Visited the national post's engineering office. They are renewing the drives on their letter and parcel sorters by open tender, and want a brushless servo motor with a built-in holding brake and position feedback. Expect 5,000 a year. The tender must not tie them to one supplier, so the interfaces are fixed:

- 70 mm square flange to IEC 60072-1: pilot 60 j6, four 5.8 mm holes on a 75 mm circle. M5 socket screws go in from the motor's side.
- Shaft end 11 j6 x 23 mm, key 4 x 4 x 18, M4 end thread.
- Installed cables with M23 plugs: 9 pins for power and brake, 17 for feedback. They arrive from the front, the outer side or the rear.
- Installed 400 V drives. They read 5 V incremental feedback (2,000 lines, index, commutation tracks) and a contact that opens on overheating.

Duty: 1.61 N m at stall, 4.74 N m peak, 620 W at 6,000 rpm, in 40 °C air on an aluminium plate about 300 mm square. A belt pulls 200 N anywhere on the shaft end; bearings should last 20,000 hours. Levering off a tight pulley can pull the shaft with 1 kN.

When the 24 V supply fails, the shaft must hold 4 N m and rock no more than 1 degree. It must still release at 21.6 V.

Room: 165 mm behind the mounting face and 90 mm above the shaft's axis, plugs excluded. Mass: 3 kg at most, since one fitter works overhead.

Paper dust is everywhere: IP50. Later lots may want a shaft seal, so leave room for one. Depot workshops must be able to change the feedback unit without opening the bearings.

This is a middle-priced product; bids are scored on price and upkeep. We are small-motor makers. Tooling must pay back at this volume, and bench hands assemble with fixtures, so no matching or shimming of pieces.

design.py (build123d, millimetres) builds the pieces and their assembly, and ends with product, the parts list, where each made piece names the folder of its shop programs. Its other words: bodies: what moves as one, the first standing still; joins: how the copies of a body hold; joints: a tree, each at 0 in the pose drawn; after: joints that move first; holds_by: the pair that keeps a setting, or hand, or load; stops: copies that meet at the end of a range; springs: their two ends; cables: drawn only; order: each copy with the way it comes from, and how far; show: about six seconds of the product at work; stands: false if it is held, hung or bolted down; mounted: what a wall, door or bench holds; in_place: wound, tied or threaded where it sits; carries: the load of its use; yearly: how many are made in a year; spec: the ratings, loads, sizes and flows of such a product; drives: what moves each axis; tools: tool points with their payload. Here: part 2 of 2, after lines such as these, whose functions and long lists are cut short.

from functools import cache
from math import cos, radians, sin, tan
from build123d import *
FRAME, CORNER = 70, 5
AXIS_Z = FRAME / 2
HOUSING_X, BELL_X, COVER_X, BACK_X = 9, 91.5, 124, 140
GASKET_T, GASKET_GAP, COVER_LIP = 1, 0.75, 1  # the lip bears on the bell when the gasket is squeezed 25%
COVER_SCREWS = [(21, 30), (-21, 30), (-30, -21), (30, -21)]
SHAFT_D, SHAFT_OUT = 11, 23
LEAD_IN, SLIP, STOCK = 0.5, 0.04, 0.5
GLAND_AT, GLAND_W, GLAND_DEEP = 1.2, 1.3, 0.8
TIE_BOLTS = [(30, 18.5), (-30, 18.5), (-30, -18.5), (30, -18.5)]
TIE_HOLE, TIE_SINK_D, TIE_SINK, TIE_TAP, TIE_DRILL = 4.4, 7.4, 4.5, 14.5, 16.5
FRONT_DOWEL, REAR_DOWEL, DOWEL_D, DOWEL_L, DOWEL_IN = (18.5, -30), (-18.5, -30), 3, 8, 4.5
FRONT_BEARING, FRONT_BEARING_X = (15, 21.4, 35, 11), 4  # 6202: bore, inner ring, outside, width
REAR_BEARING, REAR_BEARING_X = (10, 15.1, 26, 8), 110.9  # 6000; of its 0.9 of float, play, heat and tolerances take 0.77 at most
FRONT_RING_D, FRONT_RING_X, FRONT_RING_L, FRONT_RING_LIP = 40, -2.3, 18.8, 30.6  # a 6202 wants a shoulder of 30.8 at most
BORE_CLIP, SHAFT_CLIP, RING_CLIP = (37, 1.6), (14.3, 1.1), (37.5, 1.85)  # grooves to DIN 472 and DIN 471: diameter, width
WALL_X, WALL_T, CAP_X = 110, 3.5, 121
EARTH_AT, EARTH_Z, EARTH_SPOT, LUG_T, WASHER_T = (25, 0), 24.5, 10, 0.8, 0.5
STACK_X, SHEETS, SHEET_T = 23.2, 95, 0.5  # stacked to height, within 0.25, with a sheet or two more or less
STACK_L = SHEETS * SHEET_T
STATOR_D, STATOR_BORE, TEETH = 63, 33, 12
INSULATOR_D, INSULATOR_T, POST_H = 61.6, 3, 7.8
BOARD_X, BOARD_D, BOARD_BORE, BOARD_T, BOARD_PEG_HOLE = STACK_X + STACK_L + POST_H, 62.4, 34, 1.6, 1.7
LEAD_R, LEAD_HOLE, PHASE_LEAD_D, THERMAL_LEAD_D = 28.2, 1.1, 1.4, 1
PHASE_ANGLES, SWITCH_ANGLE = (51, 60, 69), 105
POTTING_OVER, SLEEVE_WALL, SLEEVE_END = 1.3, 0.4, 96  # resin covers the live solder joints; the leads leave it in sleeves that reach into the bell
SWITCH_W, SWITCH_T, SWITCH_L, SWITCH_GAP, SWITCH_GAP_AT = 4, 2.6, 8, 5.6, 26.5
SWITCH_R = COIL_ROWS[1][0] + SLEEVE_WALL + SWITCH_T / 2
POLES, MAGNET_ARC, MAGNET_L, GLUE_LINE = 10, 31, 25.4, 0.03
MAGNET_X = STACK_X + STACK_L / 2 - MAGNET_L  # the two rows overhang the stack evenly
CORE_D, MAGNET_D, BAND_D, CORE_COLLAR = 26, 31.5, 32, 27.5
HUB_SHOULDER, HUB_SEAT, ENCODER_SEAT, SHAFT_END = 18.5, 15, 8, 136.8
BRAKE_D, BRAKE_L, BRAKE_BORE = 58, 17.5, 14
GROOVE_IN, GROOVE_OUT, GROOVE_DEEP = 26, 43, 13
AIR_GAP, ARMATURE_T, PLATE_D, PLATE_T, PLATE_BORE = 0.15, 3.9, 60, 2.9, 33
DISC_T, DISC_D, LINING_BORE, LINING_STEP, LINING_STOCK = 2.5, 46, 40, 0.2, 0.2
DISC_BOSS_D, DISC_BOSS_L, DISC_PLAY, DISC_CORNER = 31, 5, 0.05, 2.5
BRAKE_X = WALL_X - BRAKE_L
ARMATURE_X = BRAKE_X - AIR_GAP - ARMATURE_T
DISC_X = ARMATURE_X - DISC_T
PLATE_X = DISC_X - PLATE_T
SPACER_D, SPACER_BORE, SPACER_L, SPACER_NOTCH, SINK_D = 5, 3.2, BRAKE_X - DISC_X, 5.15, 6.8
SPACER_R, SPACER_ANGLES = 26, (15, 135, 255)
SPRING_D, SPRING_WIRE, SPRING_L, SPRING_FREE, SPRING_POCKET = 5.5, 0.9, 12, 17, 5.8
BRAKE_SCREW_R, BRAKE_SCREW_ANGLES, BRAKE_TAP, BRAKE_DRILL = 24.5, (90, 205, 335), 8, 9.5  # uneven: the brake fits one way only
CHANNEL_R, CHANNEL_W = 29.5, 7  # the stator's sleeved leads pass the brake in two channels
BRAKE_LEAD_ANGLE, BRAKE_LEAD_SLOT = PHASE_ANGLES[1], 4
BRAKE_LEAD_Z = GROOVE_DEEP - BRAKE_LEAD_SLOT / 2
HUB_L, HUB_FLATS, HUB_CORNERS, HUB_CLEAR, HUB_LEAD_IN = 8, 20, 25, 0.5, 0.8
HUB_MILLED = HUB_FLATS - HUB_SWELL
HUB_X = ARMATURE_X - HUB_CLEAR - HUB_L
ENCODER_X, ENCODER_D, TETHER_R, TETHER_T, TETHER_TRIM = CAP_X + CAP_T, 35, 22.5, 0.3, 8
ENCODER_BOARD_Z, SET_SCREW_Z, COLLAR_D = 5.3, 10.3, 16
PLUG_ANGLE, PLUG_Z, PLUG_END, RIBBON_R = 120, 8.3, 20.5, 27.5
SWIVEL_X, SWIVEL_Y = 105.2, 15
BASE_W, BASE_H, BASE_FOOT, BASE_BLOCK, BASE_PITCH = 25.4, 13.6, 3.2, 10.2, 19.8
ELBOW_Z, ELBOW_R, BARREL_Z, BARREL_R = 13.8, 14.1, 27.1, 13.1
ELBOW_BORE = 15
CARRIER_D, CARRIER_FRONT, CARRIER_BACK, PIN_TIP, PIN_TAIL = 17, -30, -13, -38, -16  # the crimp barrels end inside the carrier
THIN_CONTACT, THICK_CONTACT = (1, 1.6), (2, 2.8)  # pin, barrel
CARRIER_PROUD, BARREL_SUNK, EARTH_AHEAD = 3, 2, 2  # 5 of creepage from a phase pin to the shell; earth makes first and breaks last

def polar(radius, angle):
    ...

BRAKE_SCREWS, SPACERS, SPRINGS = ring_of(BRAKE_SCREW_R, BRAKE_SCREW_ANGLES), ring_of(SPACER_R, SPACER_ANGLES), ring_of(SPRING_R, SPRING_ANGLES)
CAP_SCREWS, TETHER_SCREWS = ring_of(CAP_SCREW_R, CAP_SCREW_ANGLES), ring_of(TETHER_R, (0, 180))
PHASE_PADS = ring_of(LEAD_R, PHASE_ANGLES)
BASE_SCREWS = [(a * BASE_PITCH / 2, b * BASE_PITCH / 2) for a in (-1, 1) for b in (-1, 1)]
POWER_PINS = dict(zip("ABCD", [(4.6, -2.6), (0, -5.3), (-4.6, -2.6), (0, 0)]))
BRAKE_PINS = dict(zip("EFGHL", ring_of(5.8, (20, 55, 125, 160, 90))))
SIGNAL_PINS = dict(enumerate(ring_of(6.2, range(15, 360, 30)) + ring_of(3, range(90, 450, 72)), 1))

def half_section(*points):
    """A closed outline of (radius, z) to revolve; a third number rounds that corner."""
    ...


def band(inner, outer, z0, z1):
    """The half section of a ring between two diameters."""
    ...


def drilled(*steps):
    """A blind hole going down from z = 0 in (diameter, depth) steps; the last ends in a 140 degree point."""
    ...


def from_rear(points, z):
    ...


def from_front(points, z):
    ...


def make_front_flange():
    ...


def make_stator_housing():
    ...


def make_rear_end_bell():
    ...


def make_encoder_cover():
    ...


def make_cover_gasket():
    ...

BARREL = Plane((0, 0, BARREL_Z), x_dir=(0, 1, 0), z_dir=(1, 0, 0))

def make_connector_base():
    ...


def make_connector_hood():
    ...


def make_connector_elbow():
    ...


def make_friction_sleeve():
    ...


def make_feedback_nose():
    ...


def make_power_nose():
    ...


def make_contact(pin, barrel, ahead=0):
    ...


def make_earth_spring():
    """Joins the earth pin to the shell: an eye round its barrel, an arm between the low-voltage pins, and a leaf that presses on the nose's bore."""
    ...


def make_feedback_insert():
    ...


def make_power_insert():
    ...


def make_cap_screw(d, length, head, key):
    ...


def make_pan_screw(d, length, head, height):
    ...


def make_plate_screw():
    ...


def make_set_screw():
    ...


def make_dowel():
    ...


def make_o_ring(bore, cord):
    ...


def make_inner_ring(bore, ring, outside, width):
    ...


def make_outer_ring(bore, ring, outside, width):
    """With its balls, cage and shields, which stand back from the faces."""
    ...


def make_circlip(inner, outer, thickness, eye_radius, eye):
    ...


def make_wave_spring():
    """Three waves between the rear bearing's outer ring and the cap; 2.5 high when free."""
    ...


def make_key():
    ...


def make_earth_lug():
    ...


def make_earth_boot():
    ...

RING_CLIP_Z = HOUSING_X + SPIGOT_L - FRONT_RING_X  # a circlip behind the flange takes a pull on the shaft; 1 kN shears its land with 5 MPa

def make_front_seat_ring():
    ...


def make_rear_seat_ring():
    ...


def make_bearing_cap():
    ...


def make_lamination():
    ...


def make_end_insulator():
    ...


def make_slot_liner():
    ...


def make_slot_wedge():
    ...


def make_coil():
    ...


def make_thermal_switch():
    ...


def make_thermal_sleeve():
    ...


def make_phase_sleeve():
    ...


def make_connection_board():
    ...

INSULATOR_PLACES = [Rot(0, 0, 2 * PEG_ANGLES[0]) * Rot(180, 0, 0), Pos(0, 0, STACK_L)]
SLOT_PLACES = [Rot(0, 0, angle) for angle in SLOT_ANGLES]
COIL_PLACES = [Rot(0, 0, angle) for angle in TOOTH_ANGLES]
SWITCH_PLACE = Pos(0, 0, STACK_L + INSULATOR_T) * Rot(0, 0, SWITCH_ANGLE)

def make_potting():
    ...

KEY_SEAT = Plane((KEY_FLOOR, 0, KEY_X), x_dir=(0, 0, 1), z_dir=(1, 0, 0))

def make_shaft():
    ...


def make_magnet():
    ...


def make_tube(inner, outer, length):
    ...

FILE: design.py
# ---------------------------------------------------------------- brake
# At 120 C and 21.6 V the coil frees the disc across a gap of up to 0.25, which is the lining's wear limit.
# Ground spacers and armature and a faced disc keep a new gap within 0.03.
# With the brake on, the play of the square and of the armature's notches lets the shaft turn 0.8 degrees.

BRAKE_LEAD = Plane((0, 0, BRAKE_LEAD_Z), x_dir=(0, 0, 1), z_dir=(*polar(1, BRAKE_LEAD_ANGLE), 0))


def lead_channels():
    with BuildSketch() as channels:
        SlotArc(Edge.make_circle(CHANNEL_R, start_angle=PHASE_ANGLES[0], end_angle=PHASE_ANGLES[-1]), CHANNEL_W)
        with Locations(polar(CHANNEL_R, SWITCH_ANGLE)):
            Circle(CHANNEL_W / 2)
    return channels.sketch


def make_brake_body():
    outer, bore = (BRAKE_D - SLIP) / 2, BRAKE_BORE / 2
    with BuildPart() as body:
        revolve(half_section((bore, 0), (outer - LEAD_IN, 0), (outer, LEAD_IN), (outer, BRAKE_L - LEAD_IN), (outer - LEAD_IN, BRAKE_L),
                             (bore, BRAKE_L)), Axis.Z)
        revolve(band(GROOVE_IN, GROOVE_OUT, 0, GROOVE_DEEP), Axis.Z, mode=Mode.SUBTRACT)
        extrude(lead_channels(), amount=BRAKE_L, both=True, mode=Mode.SUBTRACT)
        with BuildSketch():  # open to the pole face, so that the coil goes in with its leads
            with PolarLocations(GROOVE_OUT / 2 + 3, 1, BRAKE_LEAD_ANGLE):
                Rectangle(8, BRAKE_LEAD_SLOT)
        extrude(amount=GROOVE_DEEP, mode=Mode.SUBTRACT)
        with Locations(*from_front(SPRINGS, 0)):
            Hole(SPRING_POCKET / 2, SPRING_L - AIR_GAP)
        with Locations(*from_front(SPACERS, 0), *from_rear(BRAKE_SCREWS, BRAKE_L)):
            add(drilled((3, BRAKE_TAP), (2.5, BRAKE_DRILL)), mode=Mode.SUBTRACT)
    return body.part


def make_lead_grommet():
    with BuildPart() as grommet:
        with BuildSketch(BRAKE_LEAD.offset(GROOVE_OUT / 2 - 0.1)):
            RectangleRounded(BRAKE_LEAD_SLOT, BRAKE_LEAD_SLOT, 0.5)
            SlotOverall(2.4, 1.2, mode=Mode.SUBTRACT)
        extrude(amount=5)
    return grommet.part


def make_brake_coil():
    with BuildPart() as coil:
        revolve(band(GROOVE_IN + 0.2, GROOVE_OUT - 0.2, 0.5, GROOVE_DEEP), Axis.Z)
        fillet(coil.edges().filter_by(GeomType.CIRCLE), 0.5)
    return coil.part


def notched_disc(diameter, guides=()):
    with BuildSketch() as disc:
        Circle(diameter / 2)
        add(lead_channels(), mode=Mode.SUBTRACT)
        for angle in guides:
            with PolarLocations(SPACER_R + 2.7, 1, angle):
                SlotCenterToCenter(6, SPACER_NOTCH, mode=Mode.SUBTRACT)
        fillet([v for v in disc.vertices() if Vector(v).length > diameter / 2 - 0.01 and abs(v.Y) > 0.01], 1.2)
    return disc.sketch


def plate_outline():
    return notched_disc(PLATE_D)


def armature_outline():
    return notched_disc(BRAKE_D, SPACER_ANGLES)


def make_armature():
    with BuildPart() as armature:
        extrude(armature_outline(), amount=ARMATURE_T)
        Hole(BRAKE_BORE / 2)
    return armature.part


def make_brake_plate():
    with BuildPart() as plate:
        extrude(plate_outline(), amount=PLATE_T)
        Hole(PLATE_BORE / 2)
        with Locations(*from_front(SPACERS, 0)):
            CounterSinkHole(SPACER_BORE / 2, SINK_D / 2, counter_sink_angle=90)
    return plate.part


def disc_moulding():
    inner, boss, front, rear = LINING_BORE / 2, DISC_BOSS_D / 2, -LINING_STOCK, DISC_T + LINING_STOCK
    with BuildPart() as moulding:
        revolve(half_section((0, -DISC_BOSS_L), (boss - 0.2, -DISC_BOSS_L, 0.5), (boss, LINING_STEP, 0.6), (inner - 0.2, LINING_STEP), (inner + 0.2, front),
                             (DISC_D / 2 - 0.1, front), (DISC_D / 2, rear), (inner + 0.2, rear), (inner - 0.2, DISC_T - LINING_STEP),
                             (0, DISC_T - LINING_STEP)), Axis.Z)
        for z, extra in ((-DISC_BOSS_L, 0.6), (0.7 - DISC_BOSS_L, -0.1), (DISC_T, -0.25)):  # a lead-in, then stock for the broach
            with BuildSketch(Plane.XY.offset(z)):
                RectangleRounded(HUB_FLATS + 2 * extra, HUB_FLATS + 2 * extra, DISC_CORNER + extra)
        loft(ruled=True, mode=Mode.SUBTRACT)
    return moulding.part


def make_friction_disc():
    with BuildPart() as disc:
        add(disc_moulding())
        split(bisect_by=Plane.XY.offset(DISC_T), keep=Keep.BOTTOM)
        revolve(band(LINING_BORE - 2, DISC_D + 2, -1, 0), Axis.Z, mode=Mode.SUBTRACT)
        with BuildSketch():
            RectangleRounded(HUB_FLATS + DISC_PLAY, HUB_FLATS + DISC_PLAY, DISC_CORNER)
        extrude(amount=2 * DISC_BOSS_L, both=True, mode=Mode.SUBTRACT)
    return disc.part


def make_brake_hub():
    with BuildPart() as hub:
        revolve(band(HUB_SEAT, HUB_CORNERS, 0, HUB_L), Axis.Z)
        chamfer(hub.edges().filter_by(GeomType.CIRCLE), LEAD_IN)
        with BuildPart(mode=Mode.INTERSECT) as square:
            Box(HUB_MILLED, HUB_MILLED, HUB_L, align=(Align.CENTER, Align.CENTER, Align.MIN))
            chamfer(square.edges().group_by(Axis.Z)[-1], HUB_LEAD_IN)
    return hub.part


def make_brake_spacer():
    return make_tube(SPACER_BORE, SPACER_D, SPACER_L)


def make_brake_spring():
    return make_tube(SPRING_D - 2 * SPRING_WIRE, SPRING_D, SPRING_L)


# ---------------------------------------------------------------- encoder (bought); z = 0 is the bearing cap's face

PLUG_WAY = Plane((0, 0, PLUG_Z), x_dir=(*polar(1, PLUG_ANGLE + 90), 0), z_dir=(*polar(1, PLUG_ANGLE), 0))
SET_SCREW_PLACES = [Rot(0, 0, angle) * Pos(COLLAR_D / 2, 0, SET_SCREW_Z) * Rot(0, 90, 0) for angle in (0, 270)]


def make_encoder_body():
    with BuildPart() as body:
        revolve(half_section((6.05, -1.7), (13.5, -1.7), (13.5, 0), (11, 0), (11, TETHER_T), (13.5, TETHER_T), (13.5, 1.2), (ENCODER_D / 2, 1.2),
                             (ENCODER_D / 2, ENCODER_BOARD_Z), (16, ENCODER_BOARD_Z), (16, 2.6), (6.05, 2.6)), Axis.Z)
    return body.part


def make_encoder_tether():
    with BuildPart() as tether:
        with BuildSketch():
            Circle(18)
            Rectangle(2 * TETHER_R, 6)
            Circle(11, mode=Mode.SUBTRACT)
            for start in (-78, 102):
                SlotArc(Edge.make_circle(14.8, start_angle=start, end_angle=start + 156), 1.6, mode=Mode.SUBTRACT)
            for ear in (0, 180):  # slotted, to trim the commutation angle
                arc = Edge.make_circle(TETHER_R, start_angle=ear - TETHER_TRIM, end_angle=ear + TETHER_TRIM)
                SlotArc(arc, 6)
                SlotArc(arc, 2.8, mode=Mode.SUBTRACT)
        extrude(amount=TETHER_T)
    return tether.part


def make_encoder_hub():
    with BuildPart() as hub:
        revolve(half_section((ENCODER_SEAT / 2 + 0.3, -1.7), (6, -1.7), (6, 8), (COLLAR_D / 2, 8), (COLLAR_D / 2, 12.4), (ENCODER_SEAT / 2, 12.4),
                             (ENCODER_SEAT / 2, -1.4)), Axis.Z)
        with Locations(*SET_SCREW_PLACES):
            Hole(3 / 2, 5)
    return hub.part


def plug_section(start):
    with BuildSketch(PLUG_WAY.offset(start)) as section:
        Rectangle(12, 1.8)
        with Locations((3, 0.9)):  # polarising rib
            Rectangle(1, 0.6)
    return section.sketch


def make_encoder_board():
    top = ENCODER_BOARD_Z + BOARD_T
    with BuildPart() as board:
        revolve(band(13, ENCODER_D, ENCODER_BOARD_Z, top), Axis.Z)
        with BuildSketch(Plane.XY.offset(top)):  # line drivers
            with PolarLocations(12.3, 2, 30):
                Rectangle(4, 9)
        extrude(amount=1)
        with BuildSketch(Plane.XY.offset(ENCODER_BOARD_Z)):  # read head over the code disc
            with Locations((0, -12)):
                Rectangle(5, 4)
        extrude(amount=-0.8)
        with BuildSketch(PLUG_WAY.offset(11.5)):  # socket
            Rectangle(13.4, 2 * (PLUG_Z - top))
        extrude(amount=5.5)
        extrude(plug_section(13), amount=5, mode=Mode.SUBTRACT)
    return board.part


def make_encoder_cap():
    board, rim = ENCODER_BOARD_Z + BOARD_T, ENCODER_D / 2
    with BuildPart() as cap:  # shuts the code disc's room against lining dust; its lip runs close round the hub, under the collar
        revolve(half_section((6.05, board), (9.2, board), (9.2, 8), (rim, 8), (rim, 3), (rim + 0.7, 3), (rim + 0.7, 8.7, 0.8), (8.4, 8.7),
                             (8.4, 7.6), (6.05, 7.6)), Axis.Z)
        with BuildSketch(PLUG_WAY.offset(11.5)):
            Rectangle(13.4, 2 * (PLUG_Z - board))
        extrude(amount=PLUG_END, mode=Mode.SUBTRACT)
    return cap.part


def make_encoder_plug():
    with BuildPart() as plug:
        extrude(plug_section(13), amount=5)
        with BuildSketch(PLUG_WAY.offset(18)):
            Rectangle(13, 2.6)
        extrude(amount=PLUG_END - 18)
    return plug.part


def make_ribbon_sleeve():
    with BuildPart() as sleeve:  # shrunk on the eleven leads, so that the swivel's twist stops short of the plug
        with BuildSketch():
            SlotOverall(10.6, 1.6, rotation=90)
            SlotOverall(10, 1, rotation=90, mode=Mode.SUBTRACT)
        extrude(amount=8)
    return sleeve.part


# ---------------------------------------------------------------- assembly

def at(x, angle=0):
    """The place of a piece that lies round the shaft, x behind the mounting face."""
    return Plane((x, 0, AXIS_Z), x_dir=(0, 1, 0), z_dir=(1, 0, 0)).location * Rot(0, 0, angle)


FEEDBACK, POWER = SWIVELS = [Pos(SWIVEL_X, side * SWIVEL_Y, FRAME) for side in (-1, 1)]

if __name__ == "__main__":
    lamination, insulator, liner, coil, magnet = make_lamination(), make_end_insulator(), make_slot_liner(), make_coil(), make_magnet()
    wedge, phase_sleeve = make_slot_wedge(), make_phase_sleeve()
    base, elbow, hood, sleeve = make_connector_base(), make_connector_elbow(), make_connector_hood(), make_friction_sleeve()
    thin_contact, thick_contact, lead_sleeve = make_contact(*THIN_CONTACT), make_contact(*THICK_CONTACT), make_tube(ELBOW_BORE - 1.4, ELBOW_BORE + 0.2, 18)
    base_seal, swivel_seal, plug_seal = make_o_ring(20, 1.5), make_o_ring(18, 1.5), make_o_ring(19, 1.8)
    spring, spacer, dowel = make_brake_spring(), make_brake_spacer(), make_dowel()
    tie_bolt, cap_screw = make_cap_screw(4, 100, 7, 3), make_cap_screw(3, 10, 5.5, 2.5)
    tether_screw, plate_screw, set_screw = make_cap_screw(2.5, 4, 4.5, 2), make_plate_screw(), make_set_screw()
    cover_screw, base_screw = make_pan_screw(3, 25, 5.6, 2.4), make_pan_screw(2.5, 6, 5, 2.1)
    assembly = Compound(children=[
        at(0) * make_front_flange(),  # Front flange-1
        at(HOUSING_X) * make_stator_housing(),  # Stator housing-1
        at(BELL_X) * make_rear_end_bell(),  # Rear end bell-1
        at(COVER_X) * make_encoder_cover(),  # Encoder cover-1
        at(HOUSING_X + GLAND_AT + GLAND_W / 2) * make_o_ring(60, 1),  # Flange seal-1
        at(BELL_X - GLAND_AT - GLAND_W / 2) * make_o_ring(62, 1),  # Bell seal-1
        at(COVER_X + (GASKET_GAP - GASKET_T) / 2) * make_cover_gasket(),  # Cover gasket-1
        at(HOUSING_X + DOWEL_IN - DOWEL_L) * Pos(*FRONT_DOWEL) * dowel,  # Dowel-1
        at(BELL_X - DOWEL_IN) * Pos(*REAR_DOWEL) * dowel,  # Dowel-2
        *[at(0) * place * tie_bolt for place in from_front(TIE_BOLTS, TIE_SINK)],  # Tie bolt
        *[at(BACK_X) * Pos(*p) * cover_screw for p in COVER_SCREWS],  # Cover screw
        *[at(STACK_X + k * SHEET_T) * lamination for k in range(SHEETS)],  # Lamination
        *[at(STACK_X) * place * insulator for place in INSULATOR_PLACES],  # End insulator
        *[at(STACK_X) * place * liner for place in SLOT_PLACES],  # Slot liner
        *[at(STACK_X) * place * wedge for place in SLOT_PLACES],  # Slot wedge
        *[at(STACK_X) * place * coil for place in COIL_PLACES],  # Coil
        at(STACK_X) * SWITCH_PLACE * make_thermal_switch(),  # Thermal switch-1
        at(STACK_X) * SWITCH_PLACE * make_thermal_sleeve(),  # Thermal sleeve-1
        at(BOARD_X) * make_connection_board(),  # Connection board-1
        at(STACK_X) * make_potting(),  # Potting-1
        *[at(BOARD_X + BOARD_T) * Pos(*p) * phase_sleeve for p in PHASE_PADS],  # Phase sleeve
        at(0) * make_shaft(),  # Shaft-1
        at(0) * KEY_SEAT.location * make_key(),  # Key-1
        *[at(MAGNET_X + row * MAGNET_L, 360 / POLES * k) * magnet for row in range(2) for k in range(POLES)],  # Magnet
        at(MAGNET_X) * make_tube(MAGNET_D, BAND_D, 2 * MAGNET_L),  # Rotor band-1
        at(FRONT_RING_X) * make_front_seat_ring(),  # Front seat ring-1
        at(FRONT_RING_X + RING_CLIP_Z) * make_circlip(RING_CLIP[0], 46, 1.75, 21, 5.6),  # Ring circlip-1
        at(FRONT_BEARING_X) * make_inner_ring(*FRONT_BEARING),  # Front bearing inner-1
        at(FRONT_BEARING_X) * make_outer_ring(*FRONT_BEARING),  # Front bearing outer-1
        at(FRONT_BEARING_X - 1.5) * make_circlip(31, BORE_CLIP[0], 1.5, 14.3, 4.6),  # Bore circlip-1
        at(FRONT_BEARING_X - 1) * make_circlip(SHAFT_CLIP[0], 18, 1, 8.8, 3.2),  # Shaft circlip-1
        at(WALL_X) * make_rear_seat_ring(),  # Rear seat ring-1
        at(REAR_BEARING_X) * make_inner_ring(*REAR_BEARING),  # Rear bearing inner-1
        at(REAR_BEARING_X) * make_outer_ring(*REAR_BEARING),  # Rear bearing outer-1
        at(REAR_BEARING_X + REAR_BEARING[3]) * make_wave_spring(),  # Wave spring-1
        at(CAP_X) * make_bearing_cap(),  # Bearing cap-1
        *[at(ENCODER_X) * Pos(*p) * cap_screw for p in CAP_SCREWS],  # Cap screw
        at(BRAKE_X) * make_brake_body(),  # Brake body-1
        at(BRAKE_X) * make_brake_coil(),  # Brake coil-1
        at(BRAKE_X) * make_lead_grommet(),  # Lead grommet-1
        *[at(BRAKE_X - AIR_GAP) * Pos(*p) * spring for p in SPRINGS],  # Brake spring
        *[at(DISC_X) * Pos(*p) * spacer for p in SPACERS],  # Brake spacer
        at(ARMATURE_X) * make_armature(),  # Armature-1
        at(DISC_X) * make_friction_disc(),  # Friction disc-1
        at(PLATE_X) * make_brake_plate(),  # Brake plate-1
        at(HUB_X) * make_brake_hub(),  # Brake hub-1
        *[at(PLATE_X) * place * plate_screw for place in from_front(SPACERS, 0.04)],  # Plate screw
        *[at(WALL_X + WALL_T) * Pos(*p) * cap_screw for p in BRAKE_SCREWS],  # Brake screw
        at(ENCODER_X) * make_encoder_body(),  # Encoder body-1
        at(ENCODER_X) * make_encoder_tether(),  # Encoder tether-1
        at(ENCODER_X) * make_encoder_board(),  # Encoder board-1
        at(ENCODER_X) * make_encoder_cap(),  # Encoder cap-1
        at(ENCODER_X) * make_encoder_hub(),  # Encoder hub-1
        at(ENCODER_X + 3.2) * make_tube(12, 30, 0.8),  # Code disc-1
        at(ENCODER_X) * make_encoder_plug(),  # Encoder plug-1
        *[at(ENCODER_X + TETHER_T) * Pos(*p) * tether_screw for p in TETHER_SCREWS],  # Tether screw
        *[at(ENCODER_X) * place * set_screw for place in SET_SCREW_PLACES],  # Set screw
        at(BELL_X + EARTH_Z) * Pos(*EARTH_AT) * make_earth_lug(),  # Earth lug-1
        at(BELL_X + EARTH_Z + 1.55) * Pos(*EARTH_AT) * Rot(-90, 0, 0) * make_earth_boot(),  # Earth strain relief-1
        at(BELL_X + EARTH_Z + LUG_T) * Pos(*EARTH_AT) * make_tube(3.2, 7, WASHER_T),  # Earth washer-1
        at(BELL_X + EARTH_Z + LUG_T + WASHER_T) * Pos(*EARTH_AT) * make_pan_screw(3, 6, 5.6, 2.4),  # Earth screw-1
        at(WALL_X + 7.5, PLUG_ANGLE) * Pos(RIBBON_R, 0) * make_ribbon_sleeve(),  # Encoder lead sleeve-1
        *[place * base for place in SWIVELS],  # Connector base
        *[place * sleeve for place in SWIVELS],  # Friction sleeve
        *[place * elbow for place in SWIVELS],  # Connector elbow
        *[place * hood for place in SWIVELS],  # Connector hood
        *[place * Pos(0, 0, -3) * lead_sleeve for place in SWIVELS],  # Cable sleeve
        FEEDBACK * make_feedback_nose(),  # Feedback nose-1
        POWER * make_power_nose(),  # Power nose-1
        FEEDBACK * make_feedback_insert(),  # Feedback insert-1
        POWER * make_power_insert(),  # Power insert-1
        *[FEEDBACK * BARREL.location * Pos(*p) * thin_contact for p in SIGNAL_PINS.values()],  # Signal contact
        *[POWER * BARREL.location * Pos(*p) * thin_contact for p in BRAKE_PINS.values()],  # Signal contact
        *[POWER * BARREL.location * Pos(*POWER_PINS[pin]) * thick_contact for pin in "ABC"],  # Power contact
        POWER * BARREL.location * Pos(*POWER_PINS["D"]) * make_contact(*THICK_CONTACT, EARTH_AHEAD),  # Earth contact-1
        POWER * make_earth_spring(),  # Earth spring-1
        *[place * Pos(0, 0, 0.575) * base_seal for place in SWIVELS],  # Base seal
        *[place * Pos(0, 0, 10) * swivel_seal for place in SWIVELS],  # Swivel seal
        *[place * BARREL.location * Pos(0, 0, -24.2) * plug_seal for place in SWIVELS],  # Plug seal
        *[place * Pos(*p, BASE_FOOT) * base_screw for place in SWIVELS for p in BASE_SCREWS],  # Base screw
    ])


def copies(name, last, first=1):
    return [f"{name}-{k}" for k in range(first, last + 1)]


def spot(x, point):
    """A point of a cross-section, x behind the mounting face."""
    return [x, point[0], AXIS_Z + point[1]]


FRONT, REAR, UP, DOWN, FAR = [-1, 0, 0], [1, 0, 0], [0, 0, 1], [0, 0, -1], [0, 1, 0]


def put(names, way, travel):
    return {"put": [names] if isinstance(names, str) else names, "from": way, "travel": travel}


def wire(d, colour, start, neck, side, pin):
    """A wire that goes on from start, up through a swivel at neck (x and y off its axis), to a contact's crimp barrel.
    It is free over the elbow's whole height, so the bundle takes the half turn as a twist."""
    body, y = ("feedback elbow", "power elbow")[side > 0], side * SWIVEL_Y
    return {"d": d, "finish": f"{colour} plastic", "through": [
        *[["frame", point, way] for point, way in start],
        ["frame", [SWIVEL_X + neck[0], y + neck[1], FRAME - 1.5], UP],
        [body, [SWIVEL_X - 1 + 0.5 * pin[1], y + 0.7 * pin[0], FRAME + BARREL_Z - 10 + 0.5 * pin[1]], UP],
        *[[body, [SWIVEL_X + x, y + pin[0], FRAME + BARREL_Z + pin[1]], FRONT] for x in (CARRIER_BACK, PIN_TAIL)]]}


def phase_lead(colour, pad, pin):
    start = [(spot(x, pad), REAR) for x in (BOARD_X + BOARD_T, SLEEVE_END)]
    return wire(PHASE_LEAD_D, colour, start, (-4, 0.8 * (pad[0] - SWIVEL_Y)), 1, pin)


def thermal_lead(offset, pin):
    out, across = polar(1, SWITCH_ANGLE), polar(offset, SWITCH_ANGLE - 90)
    top = STACK_X + STACK_L + INSULATOR_T + SLEEVE_WALL + SWITCH_L
    start = [(spot(x, [radius * out[k] + across[k] for k in (0, 1)]), REAR) for x, radius in ((top, SWITCH_R), (top + 3, LEAD_R), (SLEEVE_END, LEAD_R))]
    turn = (spot(SWIVEL_X - 4.5, (LEAD_R * out[0] - 2 + offset, LEAD_R * out[1] + 0.8)), [0.8, -0.4, 0.45])  # round the web between the ports
    return wire(THERMAL_LEAD_D, "white", [*start, turn], (-1, 3.5 + offset), -1, pin)


def brake_lead(colour, offset, pin):
    x, way = BRAKE_X + BRAKE_LEAD_Z + offset, [0, *polar(1, BRAKE_LEAD_ANGLE)]
    start = [(spot(x, polar(radius, BRAKE_LEAD_ANGLE)), way) for radius in (GROOVE_OUT / 2 - 0.1, GROOVE_OUT / 2 + 5)]
    return wire(1, colour, start, (x - SWIVEL_X, 1), 1, pin)


def encoder_lead(colour, way, pin):
    out, across = polar(1, PLUG_ANGLE), polar(way - 5, PLUG_ANGLE - 90)
    plug, run = ([radius * out[k] + share * across[k] for k in (0, 1)] for radius, share in ((PLUG_END, 1), (RIBBON_R, 0.9)))
    start = [(spot(ENCODER_X + PLUG_Z, plug), [0, *out]), (spot(ENCODER_X + 1.3, run), FRONT), (spot(WALL_X + 7, run), FRONT)]
    return wire(0.8, colour, start, (3.8, 0.9 * (way - 5)), -1, SIGNAL_PINS[pin])


def made(folder, material, finish):
    return {"folder": folder, "material": material, "finish": finish}


def bought(name, material, finish, grams, **more):
    return {"bought": name, "material": material, "finish": finish, "grams": grams, **more}


BLACK, TURNING_STEEL = "#26262a paint", "free-cutting steel 11SMnPb30"
RECEPTACLE = "M23 angled swivel receptacle, connector housing 630 V 30 A"
THERMAL_SWITCH = "thermal switch, normally closed, 150 C 250 V 2 A, with its leads in a double insulating sleeve tested at 4 kV"
POWER_INSERT = "M23 connector insert, 9 pins, 630 V, with earthing spring"
ENCODER = "capped hollow-shaft incremental encoder 35 mm, 2000 lines with commutation, 5 V"
ENCODER_WIRES = [("black", 1), ("white", 2), ("red", 3), ("white", 4), ("green", 5), ("white", 6), ("grey", 9), ("white", 10),
                 ("blue", 15), ("yellow", 16), ("orange", 17)]
LAMINATIONS, COILS, MAGNETS = copies("Lamination", SHEETS), copies("Coil", TEETH), copies("Magnet", 2 * POLES)
LINERS, WEDGES, PHASE_SLEEVES = copies("Slot liner", TEETH), copies("Slot wedge", TEETH), copies("Phase sleeve", 3)
FEEDBACK_CONTACTS = copies("Signal contact", 17)
POWER_CONTACTS = copies("Signal contact", 22, 18) + copies("Power contact", 3) + ["Earth contact-1"]
ELBOWS = [(1, "Feedback", FEEDBACK_CONTACTS), (2, "Power", POWER_CONTACTS)]
INSERTS = {"Feedback": ["Feedback insert-1"], "Power": ["Power insert-1", "Earth spring-1"]}

product = {
    "name": "Rotary servo motor with holding brake, 70 mm flange",
    "yearly": 5000,
    "pieces": {
        "Front flange": made("front_flange", "aluminium A380", BLACK),
        "Stator housing": made("stator_housing", "aluminium 6063-T6", BLACK),
        "Rear end bell": made("rear_end_bell", "aluminium A380", BLACK),
        "Encoder cover": made("encoder_cover", "aluminium A380", BLACK),
        "Cover gasket": made("cover_gasket", "rubber NBR", "black rubber"),
        "Front seat ring": made("front_seat_ring", "steel C45", "steel"),
        "Rear seat ring": made("rear_seat_ring", "steel C45", "steel"),
        "Bearing cap": made("bearing_cap", "aluminium 6061-T6", "aluminium"),
        "Lamination": made("lamination", "electrical steel M400-50A", "steel"),
        "End insulator": made("end_insulator", "PPS-GF40", "#d9cdb0 plastic"),
        "Slot liner": made("slot_liner", "PPSU", "#d8a850 plastic"),  # good for 180 C, above the thermal switch's 150
        "Slot wedge": made("slot_wedge", "PPSU", "#d8a850 plastic"),
        "Connection board": made("connection_board", "FR4", "green plastic"),
        "Shaft": made("shaft", "steel C45", "steel"),
        "Brake body": made("brake_body", TURNING_STEEL, "zinc steel"),
        "Armature": made("armature", "steel DC01", "steel"),
        "Brake plate": made("brake_plate", "steel DC01", "steel"),
        "Friction disc": made("friction_disc", "bakelite", "#6b4a2f plastic"),  # a filled phenolic friction lining
        "Brake hub": made("brake_hub", "steel C45", "steel"),
        "Brake spacer": made("brake_spacer", "stainless steel 303", "stainless steel"),
        "Brake spring": made("brake_spring", "spring steel", "steel"),
        "Coil": bought("enamelled copper wire 0.5 mm class H, 62 turns", "copper", "copper", 14),
        "Brake coil": bought("enamelled copper wire 0.25 mm, 1270 turns, potted coil 24 V 12 W", "copper", "copper", 62),
        "Potting": bought("epoxy potting resin, class H", "resin", "clear", 32),
        "Thermal switch": bought(THERMAL_SWITCH, "PPS-GF40", "white plastic", 0.3),
        "Thermal sleeve": bought(THERMAL_SWITCH, "glass fibre", "white plastic", 0.15),
        "Phase sleeve": bought("acrylic-glass cable sleeve 2.2 x 1.4, 4 kV, class F", "glass fibre", "white plastic", 0.06),

        "Magnet": bought("NdFeB N38SH arc magnet 31.5 x 26 x 25.4, 31 degrees", "NdFeB", "nickel", 4),
        "Rotor band": bought("glass banding tape 0.25 mm, resin impregnated", "glass fibre", "#b9a765 plastic", 2),
        "Key": bought("parallel key DIN 6885 A 4x4x18", "steel C45", "steel", 2),
        "Front bearing inner": {"bought": "BEARING 6202"},  # both are shielded, C3 and greased for life; each is listed as two rings
        "Front bearing outer": {"bought": "BEARING 6202"},
        "Rear bearing inner": {"bought": "BEARING 6000"},
        "Rear bearing outer": {"bought": "BEARING 6000"},
        "Bore circlip": bought("circlip DIN 472 35x1.5", "spring steel", "blackened steel", 3.5, flexible=True),
        "Shaft circlip": bought("circlip DIN 471 15x1", "spring steel", "blackened steel", 0.7, flexible=True),
        "Ring circlip": bought("circlip DIN 471 40x1.75", "spring steel", "blackened steel", 6, flexible=True),
        "Wave spring": bought("wave spring washer for a 26 mm bearing, 45 N", "spring steel", "blackened steel", 0.4, flexible=True),
        "Encoder body": bought(ENCODER, "aluminium 6061-T6", "aluminium", 12),
        "Encoder tether": bought(ENCODER, "stainless spring steel 301", "stainless steel", 1.5),
        "Encoder board": bought(ENCODER, "FR4", "green plastic", 4),
        "Encoder cap": bought(ENCODER, "PBT-GF30", "black plastic", 1.5),
        "Encoder hub": bought(ENCODER, "brass C360", "brass", 10, threads=[
            {"male": False, "d": 3, "pitch": 0.5, "from": [*polar(COLLAR_D / 2, angle), SET_SCREW_Z], "to": [*polar(ENCODER_SEAT / 2, angle), SET_SCREW_Z]}
            for angle in (0, 270)]),
        "Code disc": bought(ENCODER, "glass", "chrome", 1),
        "Encoder plug": bought("keyed crimp plug, 11 ways, 1 mm pitch", "PA6", "white plastic", 0.5),
        "Connector base": bought(RECEPTACLE, "zinc", BLACK, 18),
        "Friction sleeve": bought(RECEPTACLE, "spring steel", "steel", 1),
        "Connector elbow": bought(RECEPTACLE, "zinc", BLACK, 42),
        "Connector hood": bought(RECEPTACLE, "zinc", BLACK, 34),
        "Feedback nose": bought(RECEPTACLE, "zinc", "nickel", 18),
        "Power nose": bought(RECEPTACLE, "zinc", "nickel", 18),
        "Feedback insert": bought("M23 connector insert, 17 pins", "PA6-GF30 V0", "black plastic", 4),
        "Power insert": bought(POWER_INSERT, "PA6-GF30 V0", "black plastic", 4),
        "Earth spring": bought(POWER_INSERT, "phosphor bronze", "tin", 0.15, flexible=True),
        "Signal contact": bought("crimp contact pin 1 mm, 7 A", "brass C360", "gold", 0.3),
        "Power contact": bought("crimp contact pin 2 mm, 30 A", "brass C360", "gold", 1),
        "Earth contact": bought("crimp contact pin 2 mm, 30 A, long, for earth", "brass C360", "gold", 1),
        "Lead grommet": bought("silicone grommet 4 x 4 for two leads", "silicone", "red rubber", 0.08),
        "Cable sleeve": bought("silicone-glass cable sleeve 15.2 x 13.6", "silicone", "red rubber", 0.7),
        "Encoder lead sleeve": bought("heat-shrink cable sleeve 9.5 mm", "rubber FKM", "black rubber", 0.1),
        "Earth strain relief": bought("heat-shrink cable sleeve 3.2 mm", "rubber FKM", "black rubber", 0.03),
        "Earth lug": bought("crimp ring terminal M3, earth", "copper", "tin", 0.5),
        "Flange seal": {"bought": "ORING 60x1"},
        "Bell seal": {"bought": "ORING 62x1"},
        "Base seal": {"bought": "ORING 20x1.5"},
        "Swivel seal": {"bought": "ORING 18x1.5"},
        "Plug seal": {"bought": "ORING 19x1.8"},
        "Dowel": {"bought": "ISO2338 3x8"},
        "Tie bolt": {"bought": "ISO4762 M4x100", "finish": "blackened steel"},
        "Cover screw": {"bought": "ISO7045 M3x25", "finish": "blackened steel"},
        "Base screw": {"bought": "ISO7045 M2.5x6", "finish": "blackened steel"},
        "Cap screw": {"bought": "ISO4762 M3x10"},
        "Brake screw": {"bought": "ISO4762 M3x10"},
        "Plate screw": {"bought": "ISO10642 M3x16"},
        "Tether screw": {"bought": "ISO4762 M2.5x4"},
        "Set screw": {"bought": "ISO4026 M3x4"},
        "Earth washer": {"bought": "DIN137 M3"},
        "Earth screw": {"bought": "ISO7045 M3x6"},
    },
    "bodies": {
        "frame": ["Front flange-1", "Stator housing-1", "Rear end bell-1", "Encoder cover-1"],
        "rotor": ["Shaft-1", "Key-1", *MAGNETS, "Rotor band-1", "Front bearing inner-1", "Rear bearing inner-1", "Shaft circlip-1",
                  "Brake hub-1", "Encoder hub-1", "Code disc-1", *copies("Set screw", 2),
                  "Friction disc-1"],  # the disc also floats along its square hub
        "armature": ["Armature-1"],
        **{f"{use.lower()} elbow": [f"Connector elbow-{k}", f"Connector hood-{k}", f"{use} nose-1", *INSERTS[use],
                                    f"Swivel seal-{k}", f"Plug seal-{k}", f"Cable sleeve-{k}", *contacts] for k, use, contacts in ELBOWS},
    },
    "joins": [
        # rings of this kind are also cast in, and bored afterwards; here they are ground and pressed in
        ["Front seat ring-1", "Front flange-1", "press"], ["Rear seat ring-1", "Rear end bell-1", "press"],
        *[[dowel, "Stator housing-1", "press"] for dowel in copies("Dowel", 2)],
        *[[a, b, "glue"] for a, b in zip(LAMINATIONS, LAMINATIONS[1:])],  # bonded over their insulating coat, and cured under load
        *[[sheet, "Stator housing-1", "press"] for sheet in LAMINATIONS],  # the housing is shrunk on at 160 C
        *[[name, "Connection board-1", "solder"] for name in COILS],
        *[[name, "Potting-1", "glue"] for name in [*COILS, *copies("End insulator", 2), *LINERS, *WEDGES, *PHASE_SLEEVES,
                                                   "Thermal sleeve-1", "Connection board-1", "Stator housing-1"]],
        *[[magnet, other, "glue"] for magnet in MAGNETS for other in ("Shaft-1", "Rotor band-1")],
        # thread locker; the tie bolts and the cap, tether, cover and base screws have it too
        *[[screw, "Encoder hub-1", "glue"] for screw in copies("Set screw", 2)],
        *[[screw, "Brake body-1", "glue"] for screw in copies("Plate screw", 3) + copies("Brake screw", 3)],
        *[[name, "Shaft-1", "press"] for name in ("Key-1", "Front bearing inner-1", "Rear bearing inner-1", "Brake hub-1")],
        *[[f"Cable sleeve-{k}", f"Connector elbow-{k}", "press"] for k in (1, 2)],
        ["Brake coil-1", "Brake body-1", "glue"], ["Lead grommet-1", "Brake body-1", "glue"], ["Earth strain relief-1", "Earth lug-1", "press"],
        ["Encoder plug-1", "Encoder board-1", "press"],  # it latches in its socket, and comes out by hand
        # contacts and inserts latch in, as their maker sells them
        *[[name, f"{use} insert-1", "press"] for _, use, contacts in ELBOWS for name in [*contacts, f"{use} nose-1"]],
    ],
    "joints": [
        {"name": "shaft", "type": "hinge", "on": "frame", "moves": "rotor", "at": [0, 0, AXIS_Z], "axis": REAR, "after": {"brake": AIR_GAP}},
        {"name": "brake", "type": "slide", "on": "frame", "moves": "armature", "at": [ARMATURE_X, 0, AXIS_Z], "axis": REAR, "range": [0, AIR_GAP]},
        {"name": "feedback swivel", "type": "hinge", "on": "frame", "moves": "feedback elbow", "at": [SWIVEL_X, -SWIVEL_Y, FRAME], "axis": UP,
         "range": [0, 180], "holds_by": ["Friction sleeve-1", "Connector elbow-1"]},
        {"name": "power swivel", "type": "hinge", "on": "frame", "moves": "power elbow", "at": [SWIVEL_X, SWIVEL_Y, FRAME], "axis": UP,
         "range": [-180, 0], "holds_by": ["Friction sleeve-2", "Connector elbow-2"]},
    ],
    "stops": [{"joint": "brake", "at": 0, "between": ["Armature-1", "Friction disc-1"]},
              {"joint": "brake", "at": AIR_GAP, "between": ["Armature-1", "Brake body-1"]}],
    "springs": [{"copy": name, "from": ["frame", spot(BRAKE_X - AIR_GAP + SPRING_L, p)], "to": ["armature", spot(BRAKE_X - AIR_GAP, p)]}
                for name, p in zip(copies("Brake spring", len(SPRINGS)), SPRINGS)],
    # 248 turns a phase give 0.76 N m/A cold and 0.70 hot: 2.3 A at stall, 7.3 A at peak, 275 V of back EMF at 6000 rpm.
    "drives": [{"joint": "shaft", "by": ["Coil-1", "Magnet-1"], "rated": 1.61, "peak": 4.74, "speed": 36000, "brake": True}],
    "tools": [{"on": "Shaft-1", "at": [-SHAFT_OUT, 0, AXIS_Z], "payload_kg": 0}],  # a bare motor is rated in torque
    # Rails, all from the drive in its cabinet, which also holds the fuses, the power stage, the brake output and the stop circuit:
    #   U, V, W   400 V class, 2.3 A (7.3 peak)   power pins A, B, C   0.5 mm2, sleeved past the brake, to the connection board and the twelve coils
    #   earth                                     power pin D          leading; a spring to the shell, 0.5 mm2 to the bell's lug, and on by masked joint faces
    #   brake     24 V, 0.5 A                     power pins F, G      0.25 mm2 to the brake coil; without it the brake holds
    #   encoder   5 V, 0.2 A                      feedback pins 9, 10  to the encoder's plug; A, B, index on 1 to 6, commutation on 15 to 17
    #   thermal   the drive's 5 V input, 10 mA    feedback pins 13, 14 the switch's own leads, in a sleeve that is their reinforced insulation
    "cables": [
        *[phase_lead(colour, pad, POWER_PINS[pin]) for colour, pad, pin in zip(("brown", "black", "blue"), PHASE_PADS, "ABC")],
        wire(PHASE_LEAD_D, "green", [(spot(BELL_X + EARTH_Z + 1.5, (EARTH_AT[0], 8)), UP), (spot(WALL_X + 6, (19, 19)), [-0.4, -0.65, 0.65]),
                                     (spot(WALL_X + 1, (16, 24.5)), [-0.6, -0.2, 0.75])], (3, 0), 1, POWER_PINS["D"]),
        brake_lead("red", -0.6, BRAKE_PINS["F"]), brake_lead("black", 0.6, BRAKE_PINS["G"]),
        thermal_lead(0.55, SIGNAL_PINS[13]), thermal_lead(-0.55, SIGNAL_PINS[14]),
        *[encoder_lead(colour, way, pin) for way, (colour, pin) in enumerate(ENCODER_WIRES)],
    ],
    "order": [
        {"put": ["Stator housing-1"]},
        {"group": "stator", "steps": [
            {"put": LAMINATIONS[:1]}, *[put(sheet, REAR, 5) for sheet in LAMINATIONS[1:]],
            # the pegs clock the insulators; two blades in the slots line them up while the liners go in, pinched, and the liners then centre them
            put("End insulator-1", FRONT, 10), put("End insulator-2", REAR, 10), put(LINERS, REAR, 65),
            {"put": COILS, "in_place": "wound"}, put(WEDGES, REAR, 65), put("Connection board-1", REAR, 10), put(PHASE_SLEEVES, REAR, 20),
            put(["Thermal switch-1", "Thermal sleeve-1"], REAR, 15)]},
        # the shrinking fixture clocks the stack by the slot under the middle phase lead, and the housing by its dowel hole
        put("@stator", REAR, 80), {"put": ["Potting-1"], "in_place": "poured"},
        put("Dowel-1", FRONT, 10), put("Dowel-2", REAR, 10),
        {"group": "rotor", "steps": [  # a fixture lays each magnet on from the side
            {"put": ["Shaft-1"]}, put(MAGNETS[:POLES], REAR, 120), put(MAGNETS[POLES:], REAR, 95), {"put": ["Rotor band-1"], "in_place": "wound"},
            put("Brake hub-1", REAR, 60)]},
        {"group": "flange", "steps": [  # the press supports the inner ring while the shaft goes in
            {"put": ["Front flange-1"]}, put("Front seat ring-1", FRONT, 25), put("Ring circlip-1", REAR, 10), put("Flange seal-1", REAR, 10),
            put(["Front bearing inner-1", "Front bearing outer-1"], FRONT, 25), put("Bore circlip-1", FRONT, 15),
            put("@rotor", REAR, 45), put("Shaft circlip-1", FRONT, 30)]},
        # between centres, against the magnets' pull; the rear centre, an 8 mm rod, stays until the rear bearing is in
        put("@flange", FRONT, 135),
        {"group": "brake", "steps": [
            {"put": ["Brake body-1"]}, {"group": "brake coil", "steps": [{"put": ["Brake coil-1"]}, put("Lead grommet-1", [0, *polar(1, BRAKE_LEAD_ANGLE)], 8)]},
            put("@brake coil", FRONT, 20), put(copies("Brake spring", 6), FRONT, 15), put(copies("Brake spacer", 3), FRONT, 10),
            put("Armature-1", FRONT, 10), put("Friction disc-1", FRONT, 10), put("Brake plate-1", FRONT, 10), put(copies("Plate screw", 3), FRONT, 20)]},
        # with the rear still open: the shaft is turned until the hub enters the disc, and the sleeved leads are laid in the channels
        put("@brake", REAR, 60),
        {"group": "bell", "steps": [
            {"put": ["Rear end bell-1"]}, put("Rear seat ring-1", REAR, 20), put("Bell seal-1", FRONT, 10),
            {"group": "earth", "steps": [{"put": ["Earth lug-1"]}, put("Earth strain relief-1", UP, 8)]},
            put("@earth", REAR, 12), put("Earth washer-1", REAR, 12), put("Earth screw-1", REAR, 15)]},
        # the leads are first drawn out through the bell's open ports, and kept taut; 24 V frees the disc while the pilot centres the brake
        put("@bell", REAR, 55), put(copies("Tie bolt", 4), FRONT, 110), put(copies("Brake screw", 3), REAR, 25),  # 2 and 1.2 N m
        put(["Rear bearing inner-1", "Rear bearing outer-1"], REAR, 30), put("Wave spring-1", REAR, 20),
        put("Bearing cap-1", REAR, 20), put(copies("Cap screw", 3), REAR, 25),
        put(["Encoder body-1", "Encoder tether-1", "Encoder board-1", "Encoder cap-1", "Encoder hub-1", "Code disc-1"], REAR, 20),
        put(copies("Tether screw", 2), REAR, 20), put("Encoder lead sleeve-1", REAR, 20), put("Encoder plug-1", [0, *polar(1, PLUG_ANGLE)], 10),
        *[{"group": f"{use} elbow", "steps": [
            {"put": [f"Connector elbow-{k}"]}, put(f"Swivel seal-{k}", DOWN, 15), put(f"Cable sleeve-{k}", DOWN, 20)]} for k, use, _ in ELBOWS],
        put(copies("Base seal", 2), UP, 5), put(copies("Connector base", 2), UP, 10), put(copies("Base screw", 8), UP, 20),
        put(copies("Friction sleeve", 2), UP, 15), put("@Feedback elbow", UP, 20), put("@Power elbow", UP, 20),
        # each contact is crimped on its lead, which stands out of the open elbow, before it is latched in
        *[{"group": f"{use} hood", "steps": [
            {"put": [f"Connector hood-{k}"]}, put(f"{use} nose-1", FRONT, 15), put(f"Plug seal-{k}", FRONT, 20),
            put(INSERTS[use], FRONT, 30), put(contacts, REAR, 55)]} for k, use, contacts in ELBOWS],
        put("@Feedback hood", [-1, 0, 1], 30), put("@Power hood", [-1, 0, 1], 30),
        # Phasing, with both connectors plugged in and the brake released: 2 A from U to V pulls the rotor into line, the encoder's loose hub
        # is turned to the rising edge of its U track, and the set screws lock it. The shaft is then spun, and that edge is trimmed in the
        # tether's slots to within 2 electrical degrees of the back EMF's zero.
        put("Set screw-1", FAR, 35), put("Set screw-2", DOWN, 30),
        put("Cover gasket-1", REAR, 20), put("Encoder cover-1", REAR, 20), put(copies("Cover screw", 4), REAR, 30), put("Key-1", FAR, 10),
    ],
    "show": [
        {"move": {"feedback swivel": 180, "power swivel": -90}, "seconds": 1.2},
        {"move": {"brake": AIR_GAP}, "seconds": 0.3},
        {"move": {"shaft": 720}, "seconds": 1.6},
        {"move": {"shaft": 450}, "seconds": 0.8},
        {"move": {"shaft": 1080}, "seconds": 1.2},
        {"move": {"brake": 0}, "seconds": 0.3},
        {"move": {"feedback swivel": 0, "power swivel": 0}, "seconds": 1},
    ],
    "carries": [{"on": ["Shaft-1"], "newtons": 200}],  # a belt's pull
    "stands": False,
    "mounted": ["Front flange-1"],
    "spec": {
        "size": [165.4, FRAME, 112.4], "volts": 400, "watts": 620, "ip": 50,
        "grams": 2400,
        "mates": [["Front flange-1", "PCD 75"], ["Shaft-1", "M4"]],
        "loads": [{"joint": "shaft", "newton_metres": 4.74}],
    },
}
